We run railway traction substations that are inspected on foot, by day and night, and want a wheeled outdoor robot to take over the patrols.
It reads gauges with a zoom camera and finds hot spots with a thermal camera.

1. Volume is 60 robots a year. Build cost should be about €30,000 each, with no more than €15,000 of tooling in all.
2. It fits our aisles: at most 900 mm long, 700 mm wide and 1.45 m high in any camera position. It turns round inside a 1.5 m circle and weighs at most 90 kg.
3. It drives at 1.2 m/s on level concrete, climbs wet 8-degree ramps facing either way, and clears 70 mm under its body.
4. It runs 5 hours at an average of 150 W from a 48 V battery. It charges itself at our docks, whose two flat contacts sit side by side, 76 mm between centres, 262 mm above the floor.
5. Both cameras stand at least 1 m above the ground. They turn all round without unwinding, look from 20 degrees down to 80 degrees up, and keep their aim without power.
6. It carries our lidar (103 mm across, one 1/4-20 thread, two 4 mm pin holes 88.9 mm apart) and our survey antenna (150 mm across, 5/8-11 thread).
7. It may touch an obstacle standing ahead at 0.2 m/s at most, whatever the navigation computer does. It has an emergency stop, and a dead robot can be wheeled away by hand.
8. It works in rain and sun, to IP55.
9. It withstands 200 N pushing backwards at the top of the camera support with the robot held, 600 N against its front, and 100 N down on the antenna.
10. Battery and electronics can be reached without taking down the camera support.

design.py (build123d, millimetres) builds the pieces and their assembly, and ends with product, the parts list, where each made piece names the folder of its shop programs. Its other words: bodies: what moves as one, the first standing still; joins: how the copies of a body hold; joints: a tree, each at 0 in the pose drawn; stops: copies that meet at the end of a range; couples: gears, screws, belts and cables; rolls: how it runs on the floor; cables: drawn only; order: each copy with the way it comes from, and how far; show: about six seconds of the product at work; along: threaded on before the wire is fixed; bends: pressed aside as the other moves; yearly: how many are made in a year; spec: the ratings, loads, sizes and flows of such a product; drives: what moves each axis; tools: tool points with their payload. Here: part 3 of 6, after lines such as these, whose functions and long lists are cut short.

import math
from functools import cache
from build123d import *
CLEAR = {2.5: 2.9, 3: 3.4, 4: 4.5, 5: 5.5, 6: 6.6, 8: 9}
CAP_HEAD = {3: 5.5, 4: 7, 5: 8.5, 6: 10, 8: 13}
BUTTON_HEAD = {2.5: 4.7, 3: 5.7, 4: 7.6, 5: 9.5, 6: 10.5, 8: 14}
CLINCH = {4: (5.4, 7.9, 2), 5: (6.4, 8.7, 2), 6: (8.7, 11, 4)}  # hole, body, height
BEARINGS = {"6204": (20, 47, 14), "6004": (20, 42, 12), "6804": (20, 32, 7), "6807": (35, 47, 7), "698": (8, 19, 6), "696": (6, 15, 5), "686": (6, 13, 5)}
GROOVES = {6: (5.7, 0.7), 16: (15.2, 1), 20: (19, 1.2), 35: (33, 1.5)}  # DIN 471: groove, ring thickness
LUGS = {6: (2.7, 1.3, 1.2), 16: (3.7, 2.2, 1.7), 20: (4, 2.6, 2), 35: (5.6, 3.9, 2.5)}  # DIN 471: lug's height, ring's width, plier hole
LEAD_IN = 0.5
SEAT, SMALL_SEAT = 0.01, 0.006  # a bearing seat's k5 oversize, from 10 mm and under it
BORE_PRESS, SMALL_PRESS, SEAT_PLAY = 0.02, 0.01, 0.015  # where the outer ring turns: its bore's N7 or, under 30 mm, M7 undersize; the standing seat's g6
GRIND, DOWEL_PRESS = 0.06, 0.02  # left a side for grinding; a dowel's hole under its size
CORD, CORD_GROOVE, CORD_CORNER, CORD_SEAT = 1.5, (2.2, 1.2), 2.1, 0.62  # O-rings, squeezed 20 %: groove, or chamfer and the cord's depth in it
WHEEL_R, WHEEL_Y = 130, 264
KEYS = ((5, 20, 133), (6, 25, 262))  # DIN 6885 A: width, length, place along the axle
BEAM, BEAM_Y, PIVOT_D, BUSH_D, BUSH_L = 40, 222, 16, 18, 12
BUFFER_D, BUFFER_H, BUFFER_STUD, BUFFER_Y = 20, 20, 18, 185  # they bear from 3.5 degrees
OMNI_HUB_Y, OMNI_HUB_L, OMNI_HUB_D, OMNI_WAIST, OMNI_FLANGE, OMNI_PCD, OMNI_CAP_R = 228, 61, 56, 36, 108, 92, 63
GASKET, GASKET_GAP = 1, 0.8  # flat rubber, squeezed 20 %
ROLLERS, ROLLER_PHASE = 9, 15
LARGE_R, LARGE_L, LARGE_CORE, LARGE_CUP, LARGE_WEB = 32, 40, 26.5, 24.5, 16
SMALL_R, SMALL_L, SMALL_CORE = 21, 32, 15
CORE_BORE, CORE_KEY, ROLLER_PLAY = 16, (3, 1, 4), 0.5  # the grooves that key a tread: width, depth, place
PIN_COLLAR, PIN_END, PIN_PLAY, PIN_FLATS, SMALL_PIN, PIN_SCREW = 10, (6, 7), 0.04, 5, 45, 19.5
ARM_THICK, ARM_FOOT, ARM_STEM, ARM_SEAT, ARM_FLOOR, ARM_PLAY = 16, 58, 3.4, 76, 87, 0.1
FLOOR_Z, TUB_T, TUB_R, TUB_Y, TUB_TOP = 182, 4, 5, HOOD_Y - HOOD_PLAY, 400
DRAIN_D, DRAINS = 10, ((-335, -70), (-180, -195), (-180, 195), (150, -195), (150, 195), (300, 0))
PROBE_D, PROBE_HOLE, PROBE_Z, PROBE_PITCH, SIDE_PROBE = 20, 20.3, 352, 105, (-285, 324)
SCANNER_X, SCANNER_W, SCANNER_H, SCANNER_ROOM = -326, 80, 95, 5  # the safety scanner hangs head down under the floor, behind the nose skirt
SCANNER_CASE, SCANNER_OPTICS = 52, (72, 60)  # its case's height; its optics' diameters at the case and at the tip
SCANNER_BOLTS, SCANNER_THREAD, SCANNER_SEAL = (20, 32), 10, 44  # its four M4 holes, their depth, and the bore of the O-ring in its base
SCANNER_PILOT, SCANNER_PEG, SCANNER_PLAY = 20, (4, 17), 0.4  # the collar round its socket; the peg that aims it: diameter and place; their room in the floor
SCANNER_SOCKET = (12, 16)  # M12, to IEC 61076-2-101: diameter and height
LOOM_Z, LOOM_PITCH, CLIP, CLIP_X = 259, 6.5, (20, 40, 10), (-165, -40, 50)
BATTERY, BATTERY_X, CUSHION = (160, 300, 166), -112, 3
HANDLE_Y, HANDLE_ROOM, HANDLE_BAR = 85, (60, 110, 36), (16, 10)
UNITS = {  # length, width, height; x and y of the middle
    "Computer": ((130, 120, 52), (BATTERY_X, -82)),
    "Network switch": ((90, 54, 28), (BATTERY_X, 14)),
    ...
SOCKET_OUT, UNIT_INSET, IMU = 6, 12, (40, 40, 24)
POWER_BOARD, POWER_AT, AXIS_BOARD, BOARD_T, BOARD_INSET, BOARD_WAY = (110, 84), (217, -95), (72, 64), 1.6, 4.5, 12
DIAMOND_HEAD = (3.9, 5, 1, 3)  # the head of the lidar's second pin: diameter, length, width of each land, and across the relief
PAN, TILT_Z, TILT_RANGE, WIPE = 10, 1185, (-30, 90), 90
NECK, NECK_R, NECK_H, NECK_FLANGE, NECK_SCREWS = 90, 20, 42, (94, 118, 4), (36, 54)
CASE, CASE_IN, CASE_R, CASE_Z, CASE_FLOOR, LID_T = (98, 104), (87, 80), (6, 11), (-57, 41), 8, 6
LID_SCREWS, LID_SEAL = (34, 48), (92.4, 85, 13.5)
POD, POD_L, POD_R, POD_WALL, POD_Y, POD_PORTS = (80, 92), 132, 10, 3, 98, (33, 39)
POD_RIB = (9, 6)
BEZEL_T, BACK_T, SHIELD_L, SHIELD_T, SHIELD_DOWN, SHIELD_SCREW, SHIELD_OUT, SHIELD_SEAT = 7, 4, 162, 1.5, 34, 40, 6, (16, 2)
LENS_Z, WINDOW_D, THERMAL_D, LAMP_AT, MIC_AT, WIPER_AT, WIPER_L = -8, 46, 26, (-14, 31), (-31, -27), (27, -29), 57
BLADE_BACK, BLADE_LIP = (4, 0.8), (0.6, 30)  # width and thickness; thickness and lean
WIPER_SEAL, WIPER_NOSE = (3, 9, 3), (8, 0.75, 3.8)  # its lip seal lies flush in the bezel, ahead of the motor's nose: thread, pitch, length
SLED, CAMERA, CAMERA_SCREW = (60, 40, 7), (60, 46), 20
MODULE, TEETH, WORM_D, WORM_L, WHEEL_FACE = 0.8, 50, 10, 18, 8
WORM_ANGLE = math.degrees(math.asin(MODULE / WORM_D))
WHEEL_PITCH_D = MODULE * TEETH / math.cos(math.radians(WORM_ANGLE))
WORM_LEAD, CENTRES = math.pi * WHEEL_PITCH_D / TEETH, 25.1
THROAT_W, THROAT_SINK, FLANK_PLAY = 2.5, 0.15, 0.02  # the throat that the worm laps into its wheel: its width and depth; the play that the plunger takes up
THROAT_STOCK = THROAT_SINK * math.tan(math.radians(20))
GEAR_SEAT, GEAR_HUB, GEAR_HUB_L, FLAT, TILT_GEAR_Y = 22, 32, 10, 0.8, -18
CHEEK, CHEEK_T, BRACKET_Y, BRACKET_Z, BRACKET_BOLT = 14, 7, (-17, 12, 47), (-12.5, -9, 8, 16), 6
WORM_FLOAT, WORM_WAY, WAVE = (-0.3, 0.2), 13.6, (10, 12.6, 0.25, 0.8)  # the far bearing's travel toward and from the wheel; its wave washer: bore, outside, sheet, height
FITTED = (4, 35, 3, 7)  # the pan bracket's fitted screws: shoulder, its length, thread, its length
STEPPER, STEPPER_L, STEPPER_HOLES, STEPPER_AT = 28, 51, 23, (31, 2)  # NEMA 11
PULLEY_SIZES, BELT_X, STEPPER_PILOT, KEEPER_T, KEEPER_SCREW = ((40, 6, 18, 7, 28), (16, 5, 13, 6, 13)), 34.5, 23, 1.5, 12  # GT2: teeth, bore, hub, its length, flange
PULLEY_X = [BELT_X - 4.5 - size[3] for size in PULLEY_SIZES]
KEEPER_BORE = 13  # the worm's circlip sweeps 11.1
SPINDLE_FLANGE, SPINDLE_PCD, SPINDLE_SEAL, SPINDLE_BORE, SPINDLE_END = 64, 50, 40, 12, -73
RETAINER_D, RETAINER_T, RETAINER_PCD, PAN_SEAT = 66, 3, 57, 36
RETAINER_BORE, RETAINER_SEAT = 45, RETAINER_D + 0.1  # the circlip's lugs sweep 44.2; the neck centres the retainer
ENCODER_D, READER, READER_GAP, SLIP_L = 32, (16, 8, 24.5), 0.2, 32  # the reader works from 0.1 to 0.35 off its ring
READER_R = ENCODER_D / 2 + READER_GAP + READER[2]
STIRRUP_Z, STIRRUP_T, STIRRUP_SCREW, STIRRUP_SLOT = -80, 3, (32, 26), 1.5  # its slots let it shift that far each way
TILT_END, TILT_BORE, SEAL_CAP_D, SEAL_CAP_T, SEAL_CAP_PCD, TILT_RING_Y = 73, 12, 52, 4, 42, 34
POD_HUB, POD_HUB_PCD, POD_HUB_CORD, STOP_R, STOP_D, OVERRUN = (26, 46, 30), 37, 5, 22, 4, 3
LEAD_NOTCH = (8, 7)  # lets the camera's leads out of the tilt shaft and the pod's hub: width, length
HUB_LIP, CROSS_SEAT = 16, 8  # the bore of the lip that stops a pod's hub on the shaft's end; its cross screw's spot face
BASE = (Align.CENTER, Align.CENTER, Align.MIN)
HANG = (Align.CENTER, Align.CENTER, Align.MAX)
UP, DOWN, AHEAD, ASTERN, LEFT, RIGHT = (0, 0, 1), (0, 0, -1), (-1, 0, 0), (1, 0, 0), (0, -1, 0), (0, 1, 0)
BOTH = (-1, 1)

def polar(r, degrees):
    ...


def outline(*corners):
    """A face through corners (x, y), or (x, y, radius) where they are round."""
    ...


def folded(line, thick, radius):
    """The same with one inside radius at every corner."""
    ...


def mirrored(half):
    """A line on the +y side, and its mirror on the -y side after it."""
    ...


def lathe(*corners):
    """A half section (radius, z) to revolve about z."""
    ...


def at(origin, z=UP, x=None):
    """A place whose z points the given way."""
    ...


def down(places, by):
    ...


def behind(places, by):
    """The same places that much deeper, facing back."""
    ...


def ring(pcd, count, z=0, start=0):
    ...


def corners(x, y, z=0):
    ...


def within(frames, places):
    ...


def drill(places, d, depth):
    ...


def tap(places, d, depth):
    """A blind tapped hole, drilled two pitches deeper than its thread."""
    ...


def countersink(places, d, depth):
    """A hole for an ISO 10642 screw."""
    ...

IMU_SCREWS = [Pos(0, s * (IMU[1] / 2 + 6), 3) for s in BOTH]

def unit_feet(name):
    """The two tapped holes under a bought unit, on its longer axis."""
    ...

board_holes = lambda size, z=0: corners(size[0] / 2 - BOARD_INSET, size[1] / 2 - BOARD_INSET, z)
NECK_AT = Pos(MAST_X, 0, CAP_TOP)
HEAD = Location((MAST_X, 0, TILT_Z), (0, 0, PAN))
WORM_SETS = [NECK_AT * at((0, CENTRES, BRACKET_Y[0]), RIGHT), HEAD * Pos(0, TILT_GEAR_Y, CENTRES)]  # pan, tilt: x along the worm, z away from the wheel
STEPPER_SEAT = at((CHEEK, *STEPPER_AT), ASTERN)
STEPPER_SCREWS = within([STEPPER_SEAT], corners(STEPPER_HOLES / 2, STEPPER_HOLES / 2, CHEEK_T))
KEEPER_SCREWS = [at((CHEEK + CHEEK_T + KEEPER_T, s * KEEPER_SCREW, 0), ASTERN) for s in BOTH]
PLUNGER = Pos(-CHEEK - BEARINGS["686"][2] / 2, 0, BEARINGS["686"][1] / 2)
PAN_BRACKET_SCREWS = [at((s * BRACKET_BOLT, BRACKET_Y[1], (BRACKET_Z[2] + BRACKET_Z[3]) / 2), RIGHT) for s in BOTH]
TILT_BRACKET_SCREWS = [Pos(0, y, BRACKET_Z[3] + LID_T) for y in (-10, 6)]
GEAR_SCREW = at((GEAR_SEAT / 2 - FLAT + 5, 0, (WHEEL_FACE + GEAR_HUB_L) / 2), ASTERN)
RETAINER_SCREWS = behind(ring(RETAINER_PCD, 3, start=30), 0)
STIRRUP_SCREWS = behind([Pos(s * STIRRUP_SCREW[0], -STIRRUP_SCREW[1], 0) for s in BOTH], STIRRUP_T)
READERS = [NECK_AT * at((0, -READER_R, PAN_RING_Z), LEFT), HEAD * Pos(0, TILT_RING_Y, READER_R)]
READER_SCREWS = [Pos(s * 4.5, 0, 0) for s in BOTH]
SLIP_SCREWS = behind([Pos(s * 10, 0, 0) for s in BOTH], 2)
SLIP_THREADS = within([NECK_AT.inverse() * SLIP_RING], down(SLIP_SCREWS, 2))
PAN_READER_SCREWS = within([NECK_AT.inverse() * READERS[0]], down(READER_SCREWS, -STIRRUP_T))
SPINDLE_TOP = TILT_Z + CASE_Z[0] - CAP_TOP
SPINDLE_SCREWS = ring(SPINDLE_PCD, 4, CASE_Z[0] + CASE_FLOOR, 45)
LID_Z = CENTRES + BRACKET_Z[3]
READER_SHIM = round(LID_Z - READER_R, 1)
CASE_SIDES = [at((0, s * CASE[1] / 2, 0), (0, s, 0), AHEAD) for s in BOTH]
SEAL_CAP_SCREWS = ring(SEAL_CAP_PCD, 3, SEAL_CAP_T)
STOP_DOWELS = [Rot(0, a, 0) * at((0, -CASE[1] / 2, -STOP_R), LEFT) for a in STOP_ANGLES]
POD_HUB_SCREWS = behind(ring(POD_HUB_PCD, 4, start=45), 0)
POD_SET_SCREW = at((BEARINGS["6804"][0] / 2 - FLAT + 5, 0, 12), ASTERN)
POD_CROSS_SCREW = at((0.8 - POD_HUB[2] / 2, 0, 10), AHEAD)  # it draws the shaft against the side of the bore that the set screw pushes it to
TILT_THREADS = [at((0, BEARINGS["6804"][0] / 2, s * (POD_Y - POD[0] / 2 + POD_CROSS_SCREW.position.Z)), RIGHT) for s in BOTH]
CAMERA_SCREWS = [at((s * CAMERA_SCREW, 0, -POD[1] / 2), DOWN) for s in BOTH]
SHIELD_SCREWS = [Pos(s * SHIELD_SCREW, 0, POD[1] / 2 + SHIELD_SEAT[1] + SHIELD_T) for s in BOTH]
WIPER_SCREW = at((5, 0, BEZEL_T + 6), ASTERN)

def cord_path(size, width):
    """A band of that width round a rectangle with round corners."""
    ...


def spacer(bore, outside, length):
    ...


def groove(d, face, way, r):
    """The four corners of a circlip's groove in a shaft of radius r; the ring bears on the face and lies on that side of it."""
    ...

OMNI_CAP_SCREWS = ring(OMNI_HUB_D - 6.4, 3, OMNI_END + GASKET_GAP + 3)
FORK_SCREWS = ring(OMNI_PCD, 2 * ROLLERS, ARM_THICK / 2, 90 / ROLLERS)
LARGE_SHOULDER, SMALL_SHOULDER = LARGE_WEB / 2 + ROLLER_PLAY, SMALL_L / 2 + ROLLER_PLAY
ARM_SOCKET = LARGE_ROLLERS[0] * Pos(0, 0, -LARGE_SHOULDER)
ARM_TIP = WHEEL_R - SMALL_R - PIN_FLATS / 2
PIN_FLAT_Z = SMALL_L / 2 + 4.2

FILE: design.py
PIN_SCREWS = [at((PIN_FLATS / 2, 0, s * PIN_SCREW), ASTERN) for s in BOTH]
ARM_THREAD = at((ARM_TIP, PIN_SCREW, 0), ASTERN)


@cache
def make_fork_arm():
    """Two arms, one turned over, are the fork of a large roller; a small roller's pin is screwed across the tips of two forks. x is the wheel's radius."""
    heel, wedge, foot = (ARM_SOCKET * Pos(ARM_SEAT - WHEEL_R + LARGE_R, 0, 0)).position, math.tan(math.pi / ROLLERS), OMNI_HUB_D / 2
    with BuildPart() as arm:
        extrude(outline((foot, ARM_PLAY), (ARM_FLOOR, ARM_PLAY), (ARM_FLOOR, SMALL_SHOULDER, 3.2), (ARM_TIP, SMALL_SHOULDER), (ARM_TIP, heel.Y + (ARM_TIP - heel.X) * wedge, 1), (heel.X, heel.Y, 1.5),
                        (heel.X + (heel.Y - ARM_STEM) * wedge, ARM_STEM, 3.2), (ARM_FOOT + 4, ARM_STEM, 3.2), (ARM_FOOT, ARM_FOOT * wedge - ARM_PLAY, 2), (foot - 2, (foot - 2) * wedge - ARM_PLAY)), ARM_THICK / 2, both=True)
        drill([Pos(0, 0, ARM_THICK / 2)], OMNI_HUB_D, ARM_THICK)
        drill(FORK_SCREWS[:1], CLEAR[5], ARM_THICK)
        drill([ARM_SOCKET], PIN_END[0], 12)
        tap([ARM_THREAD], 3, 6)
    return arm.part


def roller_pin(collar, shoulder, end):
    """Half of a pin's section: the collar between the bearings, and the seat beyond it."""
    seat = (BEARINGS["698"][0] - SEAT_PLAY) / 2
    return [(PIN_COLLAR / 2, collar), (seat, collar), (seat, shoulder - 0.3), (seat - 0.3, shoulder), *end][::-1]


@cache
def make_large_pin():  # each end slides into an arm and is bonded there, which also keeps water out of the socket
    r, end = (PIN_END[0] - PIN_PLAY) / 2, LARGE_SHOULDER + PIN_END[1]
    with BuildPart() as pin:
        revolve(lathe(*mirrored(roller_pin(LARGE_WEB / 2 - BEARINGS["698"][2], LARGE_SHOULDER, [(r, LARGE_SHOULDER), (r, end - LEAD_IN), (r - LEAD_IN, end), (0, end)]))), Axis.Z)
    return pin.part


@cache
def make_small_pin_blank():
    with BuildPart() as pin:
        revolve(lathe(*mirrored(roller_pin(SMALL_L / 2 - BEARINGS["698"][2], SMALL_PIN / 2, [(0, SMALL_PIN / 2)]))), Axis.Z)
    return pin.part


@cache
def make_small_pin():  # each end has two flats and a screw's hole
    with BuildPart() as pin:
        add(make_small_pin_blank())
        with Locations(*[Pos(a * (PIN_FLATS / 2 + 1), 0, b * PIN_FLAT_Z) for a in BOTH for b in BOTH]):
            Box(2, PIN_COLLAR, 8, mode=Mode.SUBTRACT)
        drill(PIN_SCREWS, CLEAR[3], PIN_FLATS)
    return pin.part


@cache
def make_omni_cap():
    top, rim, low = OMNI_CAP_SCREWS[0].position.Z, OMNI_CAP_R, ARM_THICK / 2
    with BuildPart() as cap:
        revolve(lathe((0, top + 6), (14, top + 6, 4), (18, top), (32, top, 10), (rim, low + 5, 3), (rim, low + 0.5), (rim - 2.5, low + 0.5), (rim - 2.5, low + 3.5),
                      (31, top - 3), (16, top - 3), (13, top + 3), (0, top + 3)), Axis.Z)
        drill(OMNI_CAP_SCREWS, CLEAR[3], 3)
    return cap.part


def core_skin(r, end):
    """A core's outer line from end to end, with the two grooves that key its tread."""
    width, depth, place = CORE_KEY
    return mirrored([(r, end), (r, place + width / 2), (r - depth, place + width / 2), (r - depth, place - width / 2), (r, place - width / 2)])


def core_bore(mouth):
    """Half of a core's bore: a bearing's seat from its mouth inward."""
    seat, floor = (BEARINGS["698"][1] - SMALL_PRESS) / 2, mouth - BEARINGS["698"][2]
    return [(seat + 0.3, mouth), (seat, mouth - 0.3), (seat, floor), (CORE_BORE / 2, floor)]


@cache
def make_large_core():  # the fork's arms reach into its cups
    web, end = LARGE_WEB / 2, LARGE_L / 2
    with BuildPart() as core:
        revolve(lathe(*core_skin(LARGE_CORE, end), *mirrored([(LARGE_CUP, end), (LARGE_CUP, web), *core_bore(web)])[::-1]), Axis.Z)
    return core.part


@cache
def make_small_core():
    with BuildPart() as core:
        revolve(lathe(*core_skin(SMALL_CORE, SMALL_L / 2), *mirrored(core_bore(SMALL_L / 2))[::-1]), Axis.Z)
    return core.part


def tread(radius, core, length, ribs):
    """A ribbed barrel whose outer line is the wheel's circle, vulcanised onto its core."""
    crown = lambda z: (radius - WHEEL_R + math.sqrt(WHEEL_R**2 - z**2), z)
    cuts, end = [length * (k / ribs - 0.5) for k in range(1, ribs)], length / 2
    starts, ends = [-end] + [z + 1.2 for z in cuts], [z - 1.2 for z in cuts] + [end]
    with BuildPart() as rubber:
        with BuildSketch(Plane.XZ):
            with BuildLine():
                Polyline(crown(end), *core_skin(core, end), crown(-end))
                for a, b in zip(starts, ends):
                    ThreePointArc(crown(a), crown((a + b) / 2), crown(b))
                for z in cuts:
                    Polyline(crown(z - 1.2), (crown(z)[0] - 1.8, z - 0.6), (crown(z)[0] - 1.8, z + 0.6), crown(z + 1.2))
            make_face()
        revolve(axis=Axis.Z)
    return rubber.part


@cache
def make_large_tread():
    return tread(LARGE_R, LARGE_CORE, LARGE_L, 4)

@cache
def make_small_tread():
    return tread(SMALL_R, SMALL_CORE, SMALL_L - 1, 3)


# ---------------------------------------------------------------- the worm drive that pan and tilt share
@cache
def make_worm_bracket():
    (start, waist, end), (low, chin, floor, top), out = BRACKET_Y, BRACKET_Z, CHEEK + CHEEK_T
    with BuildPart() as bracket:
        extrude(Plane.XY.offset(floor) * outline((-out, start), (out, start), (out, end), (CHEEK, end), (CHEEK, waist, 4.2), (-out, waist)), top - floor)
        extrude(Plane.YZ.offset(CHEEK) * outline((start, chin), (waist + 3, chin), (waist + 3, low), (end, low), (end, floor), (start, floor)), CHEEK_T)
        extrude(Plane.YZ.offset(-out) * outline((start, chin), (waist, chin), (waist, floor), (start, floor)), CHEEK_T)
        mouth = [at((out, 0, 0), ASTERN)]
        drill(mouth, *BEARINGS["696"][1:])
        drill(mouth, WORM_WAY, CHEEK_T)
        drill(mouth, 10, 2 * out)
        with BuildSketch(Plane.YZ.offset(-CHEEK)):  # the far bearing slides toward the wheel
            with Locations((0, sum(WORM_FLOAT) / 2)):
                SlotCenterToCenter(WORM_FLOAT[1] - WORM_FLOAT[0], BEARINGS["686"][1] + 0.02, rotation=90)
        extrude(amount=-BEARINGS["686"][2] - WAVE[3], mode=Mode.SUBTRACT)
        drill([Pos(PLUNGER.position.X, 0, top)], 4, top)
        drill([STEPPER_SEAT * Pos(0, 0, CHEEK_T)], STEPPER_PILOT, CHEEK_T)  # the motor shifts 0.45 each way to tighten its belt
        drill(STEPPER_SCREWS, CLEAR[3], CHEEK_T)
        drill(down(KEEPER_SCREWS, KEEPER_T), 2.5, CHEEK_T)
        drill(PAN_BRACKET_SCREWS, FITTED[0], waist - start)
        drill(down(TILT_BRACKET_SCREWS, LID_T), 4, top - floor)
    return bracket.part


WORM_ROOT, WORM_TIP = WORM_D / 2 - 1.25 * MODULE, WORM_D / 2 + MODULE
WORM_TOOL = WORM_LEAD / 2 - 2 * 1.25 * MODULE * math.tan(math.radians(20))  # width of the groove's floor
WORM_ENDS = (-CHEEK - BEARINGS["686"][2], BELT_X + 4.5)
WORM_FLAT = Pos(2.5, 0, PULLEY_X[0] + PULLEY_SIZES[0][3] / 2)
WORM_SEAT = CHEEK + CHEEK_T - BEARINGS["696"][2]
WORM_CLIP = CHEEK + CHEEK_T  # its groove's spare width lies under the fixed bearing, which so has no play between neck and circlip


@cache
def make_worm_blank(stock=0):
    (start, end), seat, neck, half = WORM_ENDS, 3 + SMALL_SEAT / 2 + stock, WORM_ROOT - 0.1, WORM_L / 2
    with BuildPart() as blank:
        revolve(lathe((0, start), (seat - 0.3, start), (seat, start + 0.3), (seat, -CHEEK), (neck, -CHEEK), (neck, -half), (WORM_TIP, -half), (WORM_TIP, half), (neck, half),
                      (neck, WORM_SEAT), (seat, WORM_SEAT), *groove(6, WORM_CLIP + GROOVES[6][1], -1, seat), (seat, end - 0.3), (seat - 0.3, end), (0, end)), Axis.Z)
    return blank.part


@cache
def make_worm():
    first, flare = -4.75 * WORM_LEAD, (WORM_TIP + 0.2 - WORM_ROOT) * math.tan(math.radians(20))
    section = lathe((WORM_ROOT, first - WORM_TOOL / 2), (WORM_TIP + 0.2, first - WORM_TOOL / 2 - flare), (WORM_TIP + 0.2, first + WORM_TOOL / 2 + flare), (WORM_ROOT, first + WORM_TOOL / 2))
    turn = Solid.sweep(section, Edge.make_helix(WORM_LEAD, WORM_LEAD, WORM_D / 2, (0, 0, first)), is_frenet=True)
    with BuildPart() as worm:
        add(make_worm_blank())
        for k in range(9):
            add(Pos(0, 0, k * WORM_LEAD) * turn, mode=Mode.SUBTRACT)
        with Locations(WORM_FLAT):
            Box(1, 6, 5, align=(Align.MIN, Align.CENTER, Align.CENTER), mode=Mode.SUBTRACT)  # flat for the pulley's screw
    return worm.part


def wheel_section(z):
    """The teeth, that far from the wheel's middle plane: helical, and in the throat the involute that rolls on the worm's section there."""
    r, flank, screw = WHEEL_PITCH_D / 2, math.tan(math.radians(20)), WORM_LEAD / math.tau
    near = CENTRES - r
    reach = math.hypot(near, z)
    half = WORM_LEAD / 4 + (near - WORM_D / 2) * flank - FLANK_PLAY
    involute = lambda a: math.tan(a) - a
    rolled = lambda slope, radius: r * (involute(math.atan(slope)) - involute(math.acos(min(1, r * math.cos(math.atan(slope)) / radius))))

    def side(s, radius):
        arc = half + THROAT_STOCK + s * z * math.tan(math.radians(WORM_ANGLE)) + rolled(flank, radius)
        if abs(z) <= THROAT_W / 2:
            arc = min(arc, half + (reach - near) * flank + s * screw * math.atan(z / near) + rolled(flank * near / reach - s * screw * z / reach**2, radius))
        return math.degrees(s * arc / r)

    root, tip = CENTRES - WORM_D / 2 - 1.25 * MODULE, r + MODULE
    with BuildSketch() as teeth:
        with BuildLine():
            for k in range(TEETH):
                a, b = 360 * k / TEETH, 360 * (k + 1) / TEETH
                flanks = [[polar(radius, a + side(s, radius)) for radius in (root, (root + tip) / 2, tip)] for s in BOTH]
                for points in flanks:
                    ThreePointArc(*points)
                Line(flanks[0][2], flanks[1][2])
                Line(flanks[1][0], polar(root, b + side(-1, root)))
        make_face()
    return Pos(0, 0, z) * teeth.sketch.face()


@cache
def make_wheel_blank():
    half, bore, tip = WHEEL_FACE / 2, GEAR_SEAT / 2, WHEEL_PITCH_D / 2 + MODULE
    end = half + GEAR_HUB_L
    with BuildPart() as blank:
        revolve(lathe((bore, -half), (tip, -half), (tip, half), (GEAR_HUB / 2, half), (GEAR_HUB / 2, end), (bore + LEAD_IN, end), (bore, end - LEAD_IN)), Axis.Z)
        drill([GEAR_SCREW * Pos(0, 0, 1)], 4, 8)
        drill([Rot(0, 0, 180) * GEAR_SCREW * Pos(0, 0, 1)], STOP_D - DOWEL_PRESS, 8)  # for the stop pin
    return blank.part


@cache
def make_worm_wheel():
    sections = [wheel_section(z / 2) for z in (-WHEEL_FACE, -THROAT_W, 0, THROAT_W, WHEEL_FACE)]
    with BuildPart() as wheel:
        add(make_wheel_blank())
        split(bisect_by=Plane.XY.offset(WHEEL_FACE / 2))
        for band in (sections[3:], sections[1:4], sections[:2]):
            loft(band)
        drill([Pos(0, 0, WHEEL_FACE / 2)], GEAR_SEAT, WHEEL_FACE)
    return wheel.part


@cache
def make_worm_keeper():
    with BuildPart() as keeper:
        with BuildSketch():
            SlotOverall(2 * KEEPER_SCREW + 9, 18)
            Circle(KEEPER_BORE / 2, mode=Mode.SUBTRACT)
        extrude(amount=KEEPER_T)
        drill([Pos(s * KEEPER_SCREW, 0, KEEPER_T) for s in BOTH], CLEAR[2.5], KEEPER_T)
    return keeper.part


@cache
def make_stepper_case():
    with BuildPart() as case:
        Box(STEPPER, STEPPER, STEPPER_L, align=HANG)
        chamfer(case.edges().filter_by(Axis.Z), 1.5)
        Cylinder(11, 2, align=BASE)
        drill([Pos(0, 0, 2)], 5.2, 22)
        drill(corners(STEPPER_HOLES / 2, STEPPER_HOLES / 2), 2.5, 4)
    return case.part


@cache
def make_stepper_shaft():
    with BuildPart() as shaft:
        revolve(lathe((0, -19.5), (2.5, -19.5), (2.5, 19.7), (2.2, 20), (0, 20)), Axis.Z)
        with Locations((2, 0, 20)):
            Box(1, 5, 14, align=(Align.MIN, Align.CENTER, Align.MAX), mode=Mode.SUBTRACT)
    return shaft.part


pulley_radius = lambda teeth: teeth / math.pi - 0.254  # GT2
PULLEY_SCREWS = [at((bore / 2 - 0.5 + 4, 0, boss / 2), ASTERN) for _, bore, _, boss, _ in PULLEY_SIZES]


@cache
def make_pulley(k):
    teeth, bore, hub, boss, flange = PULLEY_SIZES[k]
    with BuildPart() as pulley:
        for d, start, length in ((hub, 0, boss), (flange, boss, 1), (2 * pulley_radius(teeth), boss + 1, 7), (flange, boss + 8, 1)):
            with Locations((0, 0, start)):
                Cylinder(d / 2, length, align=BASE)
        drill([Pos(0, 0, boss + 9)], bore + 0.02, boss + 9)
        drill(ring(2 * pulley_radius(teeth) - 0.4, teeth, boss + 8), 1.1, 7)
        drill([PULLEY_SCREWS[k] * Pos(0, 0, 3)], 3, 8)
    return pulley.part


@cache
def make_belt():
    span, (big, small) = math.hypot(*STEPPER_AT), [pulley_radius(size[0]) for size in PULLEY_SIZES]
    wrap = math.degrees(math.acos((big - small) / span))
    with BuildPart() as belt:
        for out, mode in ((0.7, Mode.ADD), (0, Mode.SUBTRACT)):
            a, b = [polar(big + out, s * wrap) for s in BOTH], [Vector(span, 0) + Vector(*polar(small + out, s * wrap)) for s in BOTH]
            with BuildSketch():
                with BuildLine():
                    ThreePointArc(a[0], (-big - out, 0), a[1])
                    ThreePointArc(b[0], (span + small + out, 0), b[1])
                    Line(a[0], b[0])
                    Line(a[1], b[1])
                make_face()
            extrude(amount=3, both=True, mode=mode)
    return belt.part


# ---------------------------------------------------------------- pan; z from the mast cap
PAN_BEARINGS = (RETAINER_T, PAN_SEAT - BEARINGS["6807"][2])
NECK_FITTED = down(within([NECK_AT.inverse() * WORM_SETS[0]], PAN_BRACKET_SCREWS), BRACKET_Y[1] - BRACKET_Y[0])
FITTED_DEEP = FITTED[1] - BRACKET_Y[1] + BRACKET_Y[0] + 1


@cache
def make_neck():
    under = behind([Pos()], 0)
    with BuildPart() as neck:
        with BuildSketch():
            RectangleRounded(*NECK_FLANGE[:2], 6)
        extrude(amount=NECK_FLANGE[2])
        with BuildSketch():
            RectangleRounded(NECK, NECK, NECK_R)
        extrude(amount=NECK_H)
        drill(under, RETAINER_SEAT, RETAINER_T)
        drill(under, BEARINGS["6807"][1], PAN_SEAT)
        drill(under, 44, NECK_H)
        drill([Pos(0, 0, NECK_H)], 47, 4)
        drill(corners(*NECK_SCREWS, NECK_FLANGE[2]), CLEAR[4], NECK_FLANGE[2])
        tap(down(RETAINER_SCREWS, RETAINER_T), 3, 7)
        tap(down(STIRRUP_SCREWS, STIRRUP_T), 3, 8)
        drill(NECK_FITTED, FITTED[0], FITTED_DEEP)
        drill(NECK_FITTED, FITTED[0] - 0.2, FITTED_DEEP + 0.8)  # room for the reamer's lead
        tap(down(NECK_FITTED, FITTED_DEEP), FITTED[2], FITTED[3])
    return neck.part


@cache
def make_pan_spacer():
    return spacer(43, BEARINGS["6807"][1] - 0.2, PAN_BEARINGS[1] - PAN_BEARINGS[0] - BEARINGS["6807"][2])


@cache
def make_pan_retainer():
    with BuildPart() as retainer:
        bore, rim = RETAINER_BORE / 2, RETAINER_D / 2
        revolve(lathe((bore, 0), (rim, 0), (rim, RETAINER_T - LEAD_IN), (rim - LEAD_IN, RETAINER_T), (bore, RETAINER_T)), Axis.Z)
        countersink(RETAINER_SCREWS, 3, RETAINER_T)
    return retainer.part


@cache
def make_pan_spindle(stock=0):
    seat, land, tail, bore, under, step = 17.5 + SEAT / 2 + stock, SPINDLE_SEAL / 2 + stock, GEAR_SEAT / 2 - 0.015, SPINDLE_BORE / 2, NECK_H + 1, -3
    with BuildPart() as spindle:
        revolve(lathe((bore, SPINDLE_END), (tail - LEAD_IN, SPINDLE_END), (tail, SPINDLE_END + LEAD_IN), (tail, step), (seat - 1, step), (seat, step + 1), *groove(35, PAN_BEARINGS[0], -1, seat),
                      (seat, PAN_SEAT), (19, PAN_SEAT), (land, PAN_SEAT + 2), (land, under), (SPINDLE_FLANGE / 2, under), (SPINDLE_FLANGE / 2, SPINDLE_TOP),
                      (11.98, SPINDLE_TOP), (11.98, SPINDLE_TOP + 2.5), (11.48, SPINDLE_TOP + 3), (bore, SPINDLE_TOP + 3)), Axis.Z)
        drill(ring(SPINDLE_PCD, 4, SPINDLE_TOP, 45 + PAN), 4, SPINDLE_TOP - under)
        with Locations((GEAR_SEAT / 2 - FLAT, 0, BRACKET_Y[0] + GEAR_SCREW.position.Z)):
            Box(2, GEAR_SEAT, 7, align=(Align.MIN, Align.CENTER, Align.CENTER), mode=Mode.SUBTRACT)
    return spindle.part


@cache
def make_stirrup():  # carries the slip ring and the pan encoder's reader; it is slid against a feeler gauge on the ring, and screwed tight there
    (x, y), back, narrow, knee = STIRRUP_SCREW, -READER_R - STIRRUP_T, 16, -20
    with BuildPart() as stirrup:
        extrude(Plane.YZ * folded([(7 - y, 0), (back, 0), (back, knee)], STIRRUP_T, STIRRUP_T), x + 5, both=True)
        extrude(Plane.YZ * folded([(back, knee), (back, STIRRUP_Z - STIRRUP_T), (12, STIRRUP_Z - STIRRUP_T)], STIRRUP_T, STIRRUP_T), narrow, both=True)
        drill([Pos()], RETAINER_BORE + 2 * STIRRUP_SLOT, STIRRUP_T)
        with BuildSketch():
            with Locations(*[(s * x, -y) for s in BOTH]):
                SlotCenterToCenter(2 * STIRRUP_SLOT, CLEAR[3], rotation=90)
        extrude(amount=-STIRRUP_T, mode=Mode.SUBTRACT)
        countersink(PAN_READER_SCREWS, 3, STIRRUP_T)
        drill([Pos(0, 0, STIRRUP_Z)], 10, STIRRUP_T)
        drill(SLIP_THREADS, 2.5, STIRRUP_T)
    return stirrup.part


@cache
def make_slip_ring_case():
    with BuildPart() as case:
        with BuildSketch():
            SlotOverall(27, 15)
        extrude(amount=-2)
        Cylinder(7, SLIP_L - 6, align=HANG)
        Box(12, 7, SLIP_L, align=HANG)  # its socket
        drill([Pos()], 8.2, 12)
        drill(SLIP_SCREWS, CLEAR[3], 2)  # it floats 0.45 each way, and centres itself on its rotor before its screws are tightened
    return case.part


@cache
def make_slip_ring_rotor():
    mouth = SPINDLE_END - STIRRUP_Z + STIRRUP_T
    with BuildPart() as rotor:
        revolve(lathe((0, -11.5), (4, -11.5), (4, mouth + 8), (0, mouth + 8)), Axis.Z)
    return rotor.part


@cache
def make_slip_ring_bush():  # rubber, squeezed between the slip ring's rotor and the spindle's bore
    with BuildPart() as bush:
        Cylinder(SPINDLE_BORE / 2 + 0.3, 8, align=BASE)
        drill([Pos(0, 0, 8)], 7.6, 8)
    return bush.part


# ---------------------------------------------------------------- tilt and pods; the origin lies where pan and tilt axes cross
SEAL_MOUTHS = [(side, BEARINGS["6804"][1]) for side in CASE_SIDES] + [(at((0, 0, CASE_Z[0]), DOWN), 24)]  # each takes an O-ring in its chamfer
VENT_PLUG = at((CASE[0] / 2, 0, -20), ASTERN)


@cache
def make_head_case():
    with BuildPart() as case:
        with BuildSketch(Plane.XY.offset(CASE_Z[0])):
            RectangleRounded(*CASE, CASE_R[0])
        extrude(amount=LID_Z - CASE_Z[0])
        chamfer(case.edges().group_by(Axis.Z)[0], 4)
        with BuildSketch(Plane.XY.offset(LID_Z)):
            RectangleRounded(*CASE_IN, CASE_R[1])
        extrude(amount=CASE_Z[0] + CASE_FLOOR - LID_Z, mode=Mode.SUBTRACT)
        drill(CASE_SIDES[:1], BEARINGS["6804"][1], CASE[1])
        tap(within(CASE_SIDES, down(SEAL_CAP_SCREWS, SEAL_CAP_T)), 3, 7)
        drill(STOP_DOWELS, STOP_D - DOWEL_PRESS, 13)
        drill([Pos(0, 0, CASE_Z[0] + CASE_FLOOR)], 24, CASE_FLOOR)
        drill(SPINDLE_SCREWS, CLEAR[4], CASE_FLOOR)
        for mouth, d in SEAL_MOUTHS:
            with Locations(mouth):
                Cone(d / 2, d / 2 + CORD_CORNER, CORD_CORNER, align=HANG, mode=Mode.SUBTRACT)
        tap(board_holes(AXIS_BOARD, CASE_Z[0] + CASE_FLOOR), 3, 5)
        tap(corners(*LID_SCREWS, LID_Z), 3, 8)
        drill([VENT_PLUG], 6, 6)
    return case.part


@cache
def make_head_lid():
    with BuildPart() as lid:
        with BuildSketch(Plane.XY.offset(LID_Z)):
            RectangleRounded(*CASE, CASE_R[0])
        extrude(amount=LID_T)
        fillet(lid.edges().group_by(Axis.Z)[-1], 1)
        extrude(Pos(0, 0, LID_Z) * cord_path(LID_SEAL, CORD_GROOVE[0]), CORD_GROOVE[1], mode=Mode.SUBTRACT)
        countersink(corners(LID_SCREWS[0], LID_SCREWS[1], LID_Z + LID_T), 3, LID_T)
        countersink(within([HEAD.inverse() * READERS[1]], down(READER_SCREWS, -LID_T - READER_SHIM)), 3, LID_T)
        countersink(within([HEAD.inverse() * WORM_SETS[1]], TILT_BRACKET_SCREWS), 4, LID_T)
    return lid.part


@cache
def make_reader_shim():  # sets the tilt reader's gap: cut from 0.2 to 0.6 thick, and chosen by the ring's depth under the case's rim
    with BuildPart() as shim:
        with BuildSketch():
            RectangleRounded(*READER[:2], 1)
        extrude(amount=READER_SHIM)
        drill(down(READER_SCREWS, -READER_SHIM), CLEAR[3], READER_SHIM)
    return shim.part


@cache
def make_face_ring(size):  # an O-ring as it lies in its groove
    with BuildPart() as cord:
        extrude(Pos(0, 0, CORD_GROOVE[1]) * cord_path(size, CORD), -CORD)
        fillet(cord.edges().filter_by(Plane.XY), 0.7)
    return cord.part


@cache
def make_tilt_shaft(stock=0):  # z toward the zoom pod, x up
    seat, land, middle, bore, shoulder = 10 + SEAT / 2 + stock, 9.99 + stock, GEAR_SEAT / 2 - 0.015, TILT_BORE / 2, CASE_IN[1] / 2
    half = [(bore, TILT_END), (9.4, TILT_END), (land, TILT_END - 1.5), (land, shoulder + 9), (seat, shoulder + 8), (seat, shoulder), (middle - 0.3, shoulder), (middle, shoulder - 0.3)]
    with BuildPart() as shaft:
        revolve(lathe(*mirrored(half)), Axis.Z)
        with Locations((GEAR_SEAT / 2 - FLAT, 0, GEAR_SCREW.position.Z - TILT_GEAR_Y)):
            Box(2, GEAR_SEAT, 7, align=(Align.MIN, Align.CENTER, Align.CENTER), mode=Mode.SUBTRACT)
        with Locations(*[(0, FLAT - 10, s * (POD_Y - POD[0] / 2 + POD_SET_SCREW.position.Z)) for s in BOTH]):
            Box(20, 2, 7, align=(Align.CENTER, Align.MAX, Align.CENTER), mode=Mode.SUBTRACT)
        with BuildSketch(Plane.YZ):
            SlotOverall(22, 9, rotation=90)
        extrude(amount=-GEAR_SEAT, mode=Mode.SUBTRACT)  # the camera leads go in here
        with BuildSketch(Plane.YZ):
            with Locations(*[(0, s * TILT_END) for s in BOTH]):
                SlotOverall(2 * LEAD_NOTCH[1], LEAD_NOTCH[0], rotation=90)
        extrude(amount=-GEAR_SEAT, mode=Mode.SUBTRACT)  # and come out here, beside the camera
        drill(TILT_THREADS, 4, 5)
    return shaft.part


@cache
def make_seal_cap():
    spigot, reach = BEARINGS["6804"][1] / 2 - 0.02, CASE_IN[1] / 2 + BEARINGS["6804"][2] - CASE[1] / 2
    with BuildPart() as cap:
        revolve(lathe((13, reach), (spigot - LEAD_IN, reach), (spigot, reach + LEAD_IN), (spigot, 0), (SEAL_CAP_D / 2, 0), (SEAL_CAP_D / 2, SEAL_CAP_T),
                      (14.3, SEAL_CAP_T), (14, SEAL_CAP_T - 0.3), (14, SEAL_CAP_T - 4), (13, SEAL_CAP_T - 4)), Axis.Z)
        countersink(SEAL_CAP_SCREWS, 3, SEAL_CAP_T)
    return cap.part


@cache
def make_pod_hub_blank():
    (pilot, flange, boss), stop = POD_HUB, TILT_END - POD_Y + POD[0] / 2
    with BuildPart() as hub:
        revolve(lathe((10, LEAD_IN), (10 + LEAD_IN, 0), (pilot / 2 - 0.05, 0), (pilot / 2 - 0.05, POD_WALL), (flange / 2, POD_WALL), (flange / 2, POD_WALL + 5), (boss / 2, POD_WALL + 5),
                      (boss / 2, stop + 1), (HUB_LIP / 2, stop + 1), (HUB_LIP / 2, stop), (10, stop),
                      (10, POD_HUB_CORD + 1), (10 + CORD_GROOVE[1], POD_HUB_CORD + 1), (10 + CORD_GROOVE[1], POD_HUB_CORD - 1), (10, POD_HUB_CORD - 1)), Axis.Z)
    return hub.part


@cache
def make_pod_hub():  # it stops on the shaft's end, a set screw on a flat clocks it, and a cross screw bolts it to the shaft
    with BuildPart() as hub:
        add(make_pod_hub_blank())
        drill(down(POD_HUB_SCREWS, POD_WALL), 3, 5)
        drill([POD_SET_SCREW * Pos(0, 0, 1)], 4, 8)
        drill([POD_CROSS_SCREW], CLEAR[4], 6)
        drill(behind([POD_CROSS_SCREW], 0), CROSS_SEAT, POD_HUB[1] / 2)
        with Locations((0, 0, POD_WALL + 5)):
            Box(LEAD_NOTCH[0], POD_HUB[2], POD_HUB[2], align=BASE, mode=Mode.SUBTRACT)  # on both sides, so that one hub serves both pods
    return hub.part


def pod_rim():
    """The pods' wall, with a screw boss in each corner."""
    x, y, (a, b) = POD[0] / 2 - POD_WALL, POD[1] / 2 - POD_WALL, POD_PORTS
    corner = [(x, b - 3.5, 1), (a - 3.5, b - 3.5, 3.5), (a - 3.5, y, 1)]
    half = corner + [(-u, v, r) for u, v, r in corner[::-1]]
    with BuildSketch() as section:
        RectangleRounded(*POD, POD_R)
        add(outline(*half, *[(-u, -v, r) for u, v, r in half]), mode=Mode.SUBTRACT)
    return section.sketch


def pod_section():
    """The pods' extrusion: its roof carries the sun shield's seat, and a rib that keeps the screws' holes blind."""
    with BuildSketch() as section:
        add(pod_rim())
        with Locations((0, POD[1] / 2)):
            Rectangle(*SHIELD_SEAT, align=(Align.CENTER, Align.MIN))
            Rectangle(POD_RIB[0], POD_WALL + POD_RIB[1], align=(Align.CENTER, Align.MAX))
    return section.sketch


@cache
def make_pod():
    wall = at((0, POD[0] / 2, 0), LEFT)
    with BuildPart() as pod:
        extrude(Plane.YZ * pod_section(), POD_L / 2, both=True)
        tap(within([at((s * POD_L / 2, 0, 0), (s, 0, 0)) for s in BOTH], corners(*POD_PORTS)), 3, 9)
        drill(behind([wall], 0), POD_HUB[0], POD_WALL)
        countersink(within([wall], POD_HUB_SCREWS), 3, POD_WALL)
        drill(CAMERA_SCREWS, CLEAR[3], POD_WALL)
        tap(down(SHIELD_SCREWS, SHIELD_T), 3, 7.5)
    return pod.part


def pod_end(thick):
    with BuildSketch() as plate:
        RectangleRounded(*POD, POD_R)
    extrude(plate.sketch, thick)


@cache
def make_zoom_bezel():
    on = lambda spot: [Pos(*spot, BEZEL_T)]
    with BuildPart() as bezel:
        pod_end(BEZEL_T)
        fillet(bezel.edges().group_by(Axis.Z)[-1], 1)
        drill(on((0, LENS_Z)), WINDOW_D + 0.4, 3)
        drill(on((0, LENS_Z)), WINDOW_D - 6, BEZEL_T)
        drill(on(LAMP_AT), 14, BEZEL_T)
        drill(on(MIC_AT), 6, BEZEL_T)
        drill(on(WIPER_AT), WIPER_NOSE[0], BEZEL_T)
        drill(on(WIPER_AT), *WIPER_SEAL[1:])
        countersink(corners(*POD_PORTS, BEZEL_T), 3, BEZEL_T)
    return bezel.part


@cache
def make_thermal_bezel():
    with BuildPart() as bezel:
        pod_end(BEZEL_T)
        fillet(bezel.edges().group_by(Axis.Z)[-1], 1)
        drill([Pos(0, LENS_Z, BEZEL_T)], THERMAL_D + 14, 3)
        drill([Pos(0, LENS_Z, BEZEL_T)], THERMAL_D + 0.4, 5)
        drill([Pos(0, LENS_Z, BEZEL_T)], THERMAL_D - 4, BEZEL_T)
        countersink(corners(*POD_PORTS, BEZEL_T), 3, BEZEL_T)
    return bezel.part


@cache
def make_pod_back():
    with BuildPart() as back:
        pod_end(BACK_T)
        drill(corners(*POD_PORTS, BACK_T), CLEAR[3], BACK_T)
    return back.part


@cache
def make_pod_gasket():  # squeezed 20 %
    with BuildPart() as gasket:
        extrude(pod_rim(), GASKET)
        drill(corners(*POD_PORTS, GASKET), 3.2, GASKET)
    return gasket.part


@cache
def make_sun_shield():
    y, z = POD[0] / 2, POD[1] / 2 + SHIELD_SEAT[1]
    with BuildPart() as shield:
        extrude(Plane.YZ * folded([(-y - SHIELD_OUT, z - SHIELD_DOWN), (-y - SHIELD_OUT, z), (y - 4, z)], SHIELD_T, POD_R), SHIELD_L / 2, both=True)
        fillet(shield.edges().filter_by(Axis.Y).group_by(Axis.Z)[0], 10)
        fillet(shield.edges().filter_by(Axis.Z).group_by(Axis.Y)[-1], 8)
        drill(SHIELD_SCREWS, CLEAR[3], SHIELD_T)
    return shield.part


@cache
def make_camera_sled():
    with BuildPart() as sled:
        with BuildSketch():
            RectangleRounded(*SLED[:2], 4)
            RectangleRounded(24, 24, 4, mode=Mode.SUBTRACT)
        extrude(amount=SLED[2])
        drill([Pos(s * CAMERA_SCREW, 0, SLED[2]) for s in BOTH], CLEAR[3], SLED[2])
    return sled.part


CAMERA_FOOT = POD_WALL - POD[1] / 2 + SLED[2] - LENS_Z
CAMERA_FEET = [at((s * CAMERA_SCREW, 0, CAMERA_FOOT), DOWN) for s in BOTH]


@cache
def make_camera(lens):
    with BuildPart() as camera:
        Box(*CAMERA, -2 * CAMERA_FOOT)
        fillet(camera.edges().filter_by(Axis.X), 3)
        with Locations(at((-CAMERA[0] / 2, 0, 0), AHEAD)):
            Cylinder(lens / 2, (POD_L - CAMERA[0]) / 2 - 2, align=BASE)
        with Locations(at((CAMERA[0] / 2, 0, 0), ASTERN)):
            Box(16, 8, 4, align=BASE)
        drill(CAMERA_FEET, 3, 8)
    return camera.part


@cache
def make_wiper_case():
    with BuildPart() as case:
        Cylinder(6, 28, align=HANG)
        Cylinder(WIPER_NOSE[0] / 2, WIPER_NOSE[2], align=BASE)
        drill([Pos(0, 0, BEZEL_T)], 3.1, 16)
    return case.part


@cache
def make_wiper_shaft():
    with BuildPart() as shaft:
        revolve(lathe((0, BEZEL_T - 15.8), (1.49, BEZEL_T - 15.8), (1.49, BEZEL_T + 9), (0, BEZEL_T + 9)), Axis.Z)
        with Locations((1, 0, BEZEL_T + 1)):
            Box(1, 3, 8, align=(Align.MIN, Align.CENTER, Align.MIN), mode=Mode.SUBTRACT)
    return shaft.part


@cache
def make_wiper_arm():
    with BuildPart() as arm:
        with BuildSketch(Plane.XY.offset(BEZEL_T + 3)) as plan:
            with Locations((0, WIPER_L / 2)):
                SlotCenterToCenter(WIPER_L, 7, rotation=90)
            Circle(5.5)
            fillet(plan.vertices().filter_by_position(Axis.Y, 1, 6), 3.2)
        extrude(amount=3)
        with Locations((0, 0, BEZEL_T + 6)):
            Cylinder(5.5, 3, align=BASE)
        drill([Pos(0, 0, BEZEL_T + 9)], 3, 6)
        drill([WIPER_SCREW * Pos(0, 0, 1)], 3, 5.5)
    return arm.part


@cache
def make_wiper_blade():  # a thin lip on a flat back, as it lies over; the glass bends it 0.3 further, with 0.6 N
    (width, back), (lip, lean), top, tip = BLADE_BACK, BLADE_LIP, BEZEL_T + 3, BEZEL_T - 0.3
    root, over = lip / 2 / math.cos(math.radians(lean)), (top - back - tip) * math.tan(math.radians(lean))
    section = outline((-width / 2, top), (-width / 2, top - back), (-root, top - back), (over - root, tip), (over + root, tip), (root, top - back), (width / 2, top - back), (width / 2, top))
    with BuildPart() as blade:
        extrude(Plane.XZ.offset(-12) * section, 12 - WIPER_L)
    return blade.part


# ---------------------------------------------------------------- boards
def board(size):
    with BuildSketch() as plan:
        RectangleRounded(*size, 4)
    extrude(plan.sketch, BOARD_T)
    drill(board_holes(size, BOARD_T), 3.2, BOARD_T)


@cache
def make_power_board():
    with BuildPart() as pcb:
        board(POWER_BOARD)
    return pcb.part


@cache
def make_axis_board():
    with BuildPart() as pcb:
        board(AXIS_BOARD)
        drill([Pos(0, 0, BOARD_T)], BOARD_WAY, BOARD_T)
    return pcb.part


# ---------------------------------------------------------------- standard parts
@cache
def make_screw(standard, d, length):
    r, key = d / 2, {2.5: 1.5, 3: 2, 4: 2.5, 5: 3, 6: 4, 8: 5}[d]
    shank = [(0, -length), (r - 0.12 * d, -length), (r, 0.12 * d - length)]
    if standard == "ISO4762":
        top, head = d, [(r, 0), (CAP_HEAD[d] / 2, 0), (CAP_HEAD[d] / 2, 0.9 * d), (CAP_HEAD[d] / 2 - 0.1 * d, d)]
    elif standard == "ISO7380":
        top, head = 0.55 * d, [(r, 0), (BUTTON_HEAD[d] / 2, 0), (BUTTON_HEAD[d] / 2, 0.1 * d), (0.4 * BUTTON_HEAD[d], 0.36 * d), (0.45 * d, 0.55 * d)]
    elif standard == "ISO10642":
        top, head = 0, [(r, -0.62 * d), (1.12 * d, 0)]
    else:
        top, head, key = 0, [(r, 0)], d / 2
    with BuildPart() as screw:
        revolve(lathe(*shank, *head, (0, top)), Axis.Z)
        with BuildSketch(Plane.XY.offset(top)):
            RegularPolygon(key / 2, 6, major_radius=False)
        extrude(amount=-0.4 * d, mode=Mode.SUBTRACT)
    return screw.part


@cache
def make_shoulder_screw(shoulder, length, d, reach):
    r, head, top = shoulder / 2 - 0.01, shoulder - 0.5, shoulder - 1
    with BuildPart() as screw:
        revolve(lathe((0, -length - reach), (0.38 * d, -length - reach), (d / 2, 0.12 * d - length - reach), (d / 2, -length), (r, -length), (r, 0), (head, 0), (head, top), (0, top)), Axis.Z)
        with BuildSketch(Plane.XY.offset(top)):
            RegularPolygon(shoulder / 4, 6, major_radius=False)
        extrude(amount=-top / 2, mode=Mode.SUBTRACT)
    return screw.part


@cache
def make_plunger():  # z from the tip of its ball, which is pressed in by half its stroke
    with BuildPart() as plunger:
        with Locations((0, 0, 0.4)):
            Cylinder(2, 9, align=BASE)
        with Locations((0, 0, 1.25)):
            Sphere(1.25)
        with Locations((0, 0, 9.4)):
            Box(4, 0.6, 0.7, align=HANG, mode=Mode.SUBTRACT)
    return plunger.part


@cache
def make_wave_washer():  # at its working height; it stands 0.4 higher when free
    bore, outside, sheet, height = WAVE
    edge = lambda d: Edge.make_spline([(*polar(d / 2, a), (height - sheet) * math.cos(math.radians(1.5 * a)) ** 2) for a in range(0, 360, 10)], periodic=True)
    with BuildPart() as washer:
        extrude(Face.make_surface_from_curves(edge(bore), edge(outside)), sheet, dir=UP)
    return washer.part


@cache
def make_inch_screw(d, length, head, height):
    with BuildPart() as screw:
        Cylinder(d / 2, length, align=HANG)
        with BuildSketch():
            RegularPolygon(head / 2, 6, major_radius=False)
        extrude(amount=height)
    return screw.part


@cache
def make_nut(d, flats, height, collar=0):
    with BuildPart() as nut:
        with BuildSketch():
            RegularPolygon(flats / 2, 6, major_radius=False)
            Circle(d / 2, mode=Mode.SUBTRACT)
        extrude(amount=height)
        if collar:
            revolve(lathe((d / 2, height), (0.47 * flats, height), (0.4 * flats, height + collar), (d / 2, height + collar)), Axis.Z)
    return nut.part

@cache
def make_ring(bore, outside, start, end):
    with BuildPart() as part:
        revolve(lathe((bore / 2, start), (outside / 2, start), (outside / 2, end), (bore / 2, end)), Axis.Z)
    return part.part


@cache
def make_clinch_nut(d):
    hole, body, height = CLINCH[d]
    with BuildPart() as nut:
        revolve(lathe((d / 2, -0.9), (hole / 2, -0.9), (hole / 2, 0), (body / 2, 0), (body / 2, height), (d / 2, height)), Axis.Z)
    return nut.part


@cache
def make_standoff(d, flats, length, stud, depth):
    with BuildPart() as standoff:
        with BuildSketch():
            RegularPolygon(flats / 2, 6, major_radius=False)
        extrude(amount=-length)
        Cylinder(d / 2, length + stud, align=HANG)
        drill([Pos()], d, depth)
    return standoff.part


@cache
def make_o_ring(bore):
    with BuildPart() as cord:
        Torus((bore + CORD) / 2, CORD / 2)
    return cord.part


@cache
def make_dowel(d, length):
    with BuildPart() as dowel:
        revolve(lathe((0, 0), (0.42 * d, 0), (d / 2, 0.15 * d), (d / 2, length - 0.15 * d), (0.42 * d, length), (0, length)), Axis.Z)
    return dowel.part


@cache
def make_diamond_pin(d, length):  # pressed in with its lands square to the line from the round dowel, so that it only clocks the lidar
    over, head, land, across = DIAMOND_HEAD
    tip = math.sqrt(over**2 - land**2) / 2
    with BuildSketch() as diamond:
        add(outline(*mirrored([(-d, land / 2), (-tip, land / 2), (0, across / 2), (tip, land / 2), (d, land / 2)])))
        Circle(over / 2, mode=Mode.INTERSECT)
    with BuildPart() as pin:
        add(make_dowel(d, length))
        with BuildSketch(Plane.XY.offset(length)):
            Circle(d)
            add(diamond.sketch, mode=Mode.SUBTRACT)
        extrude(amount=-head, mode=Mode.SUBTRACT)
    return pin.part


def make_bearing(size, part):
    bore, outside, width = BEARINGS[size]
    race = bore + 0.32 * (outside - bore)
    return make_ring(bore, race, 0, width) if part == "inner" else make_ring(race + 0.6, outside, 0, width)


@cache
def make_floating_bearing(size, part):
    bore, outside, width = BEARINGS[size]
    with BuildPart() as bearing:
        add(make_bearing(size, part))
        with Locations((0, 0, width / 2)):
            Torus(bore / 2 + 0.2 * (outside - bore), 0.7 if part == "outer" else 0.75, mode=Mode.ADD if part == "outer" else Mode.SUBTRACT)
    return bearing.part


@cache
def make_seal(shaft, outside, width, dust_lip=False):
    r, big = shaft / 2, outside / 2
    wall = (big - r) / 4
    mouth = [(r + 0.6 * wall, -0.3 * width), (r, -0.1 * width), (r, 0)] if dust_lip else [(r + wall, 0)]
    with BuildPart() as seal:
        revolve(lathe((big, 0), (big, -width), (big - wall, -width), (big - wall, -0.3 * width), (r + 1.6 * wall, -0.3 * width), (r + 1.6 * wall, -0.9 * width),
                      (r, -0.75 * width), (r, -0.65 * width), *mouth), Axis.Z)
    return seal.part


@cache
def make_circlip(d):
    (root, thick), (lug, width, hole) = GROOVES[d], LUGS[d]
    r, gap = root / 2, 1.8 * hole
    across = gap / 2 + hole
    with BuildPart() as clip:
        with BuildSketch():
            with Locations((-0.2 * width, 0)):
                Circle(r + 0.8 * width)
            with Locations((0.6 * r, 0)):
                Rectangle(d, gap + 4 * hole, align=(Align.MIN, Align.CENTER))
            Circle(r + lug, mode=Mode.INTERSECT)
            Circle(r, mode=Mode.SUBTRACT)
            Rectangle(d, gap, align=(Align.MIN, Align.CENTER), mode=Mode.SUBTRACT)
            with Locations(*[(math.sqrt((r + lug - hole) ** 2 - across**2), s * across) for s in BOTH]):
                Circle(hole / 2, mode=Mode.SUBTRACT)
        extrude(amount=thick)
    return clip.part


@cache
def make_key(k):
    width, length, _ = KEYS[k]
    with BuildPart() as key:
        with BuildSketch():
            SlotOverall(length, width)
        extrude(amount=width)
    return key.part


@cache
def make_bush():
    with BuildPart() as bush:
        revolve(lathe((PIVOT_D / 2, 1 - BUSH_L), (BUSH_D / 2, 1 - BUSH_L), (BUSH_D / 2, 0), (12, 0), (12, 0.95), (PIVOT_D / 2, 0.95)), Axis.Z)
    return bush.part


@cache
def make_buffer():
    with BuildPart() as buffer:
        Cylinder(BUFFER_D / 2, BUFFER_H, align=BASE)
        Cylinder(3, BUFFER_STUD, align=HANG)
    return buffer.part


@cache
def make_grommet(hole, panel, *ways):
    r, lip = hole / 2, hole / 2 + 1
    with BuildPart() as grommet:
        revolve(lathe((0, 1.5), (lip, 1.5), (lip, 0), (r, 0), (r, -panel), (lip, -panel), (lip, -panel - 1.5), (0, -panel - 1.5)), Axis.Z)
        for d, y, *x in ways:
            drill([Pos(sum(x), y, 1.5)], d, panel + 3)
    return grommet.part


@cache
def make_drain():  # z from the floor's underside; its bill opens to 10 mm of water, and is shut against spray
    r = DRAIN_D / 2 + 0.2
    with BuildPart() as drain:
        revolve(lathe((r - 1.5, -TUB_T), (r, -TUB_T), (r, 0), (r + 2, 0), (r + 2, 1.5), (r - 0.5, 1.5), (1, 12), (0, 12), (0, 10), (r - 1.5, 1.5)), Axis.Z)
    return drain.part


@cache
def make_cable_clip():
    with BuildPart() as clip:
        Box(*CLIP, align=BASE)
        with Locations((0, 0, 2)):
            Box(CLIP[0], CLIP[1] - 5, CLIP[2] - 3.5, align=BASE, mode=Mode.SUBTRACT)
    return clip.part


# ---------------------------------------------------------------- bought units
@cache
def make_probe():
    with BuildPart() as probe:
        revolve(lathe((0, 0.6), (7.5, 0.6), (7.5, 1.5), (PROBE_D / 2 + 1, 1.5), (PROBE_D / 2 + 1.5, 0), (PROBE_D / 2, 0), (PROBE_D / 2, -20), (4, -20), (4, -24), (0, -24)), Axis.Z)
    return probe.part


BATTERY_SOCKET = at((BATTERY[0] / 2, 0, 110), ASTERN)


@cache
def make_battery():
    with BuildPart() as battery:
        Box(*BATTERY, align=BASE)
        fillet(battery.edges(), 4)
        with Locations(*[(0, s * HANDLE_Y, BATTERY[2]) for s in BOTH]):
            Box(*HANDLE_ROOM, align=HANG, mode=Mode.SUBTRACT)
            Box(HANDLE_BAR[0], HANDLE_ROOM[1], HANDLE_BAR[1], align=HANG)
        with Locations(BATTERY_SOCKET):
            Box(70, 24, 6, align=HANG, mode=Mode.SUBTRACT)
    return battery.part


@cache
def make_unit(name):
    """A cased unit with a row of sockets at each end; those that run warm have fins."""
    length, width, height = UNITS[name][0]
    with BuildPart() as unit:
        Box(length, width, height, align=BASE)
        chamfer(unit.edges().filter_by(Axis.X).group_by(Axis.Z)[-1], 2)
        if name in ("Computer", "Converter", "Servo driver"):
            with Locations((0, 0, height)):
                with GridLocations(0, 8, 1, int(width / 8) - 1):
                    Box(length, 4, height / 5, align=HANG, mode=Mode.SUBTRACT)
        with Locations((0, 0, height / 2)):
            with GridLocations(0, 18, 1, max(int(width / 18), 1)):
                Box(length + 2 * SOCKET_OUT, 15, 11)
        drill(unit_feet(name), 4, 8)
    return unit.part


@cache
def make_inertial_unit():
    with BuildPart() as unit:
        Box(*IMU, align=BASE)
        Box(16, IMU[1] + 24, 3, align=BASE)
        drill(IMU_SCREWS, CLEAR[4], 3)
    return unit.part


@cache
def make_safety_scanner():  # z from its base; it scans 67 mm below that, under the nose skirt's edge
    with BuildPart() as scanner:
        with BuildSketch():
            RectangleRounded(SCANNER_W, SCANNER_W, 8)
        extrude(amount=-SCANNER_CASE)
        with Locations((0, 0, -SCANNER_CASE)):
            Cone(SCANNER_OPTICS[1] / 2, SCANNER_OPTICS[0] / 2, SCANNER_H - SCANNER_CASE, align=HANG)
        Cylinder(SCANNER_PILOT / 2, TUB_T + 1, align=BASE)
        with Locations((0, SCANNER_PEG[1])):
            Cylinder(SCANNER_PEG[0] / 2, TUB_T + 1, align=BASE)
        chamfer(scanner.edges().group_by(Axis.Z)[-1], LEAD_IN)
        Cylinder(SCANNER_SOCKET[0] / 2, SCANNER_SOCKET[1], align=BASE)
        with BuildSketch():
            Circle(SCANNER_SEAL / 2 + CORD_GROOVE[0])
            Circle(SCANNER_SEAL / 2, mode=Mode.SUBTRACT)
        extrude(amount=-CORD_GROOVE[1], mode=Mode.SUBTRACT)
        drill(corners(*SCANNER_BOLTS), 4, SCANNER_THREAD)
    return scanner.part
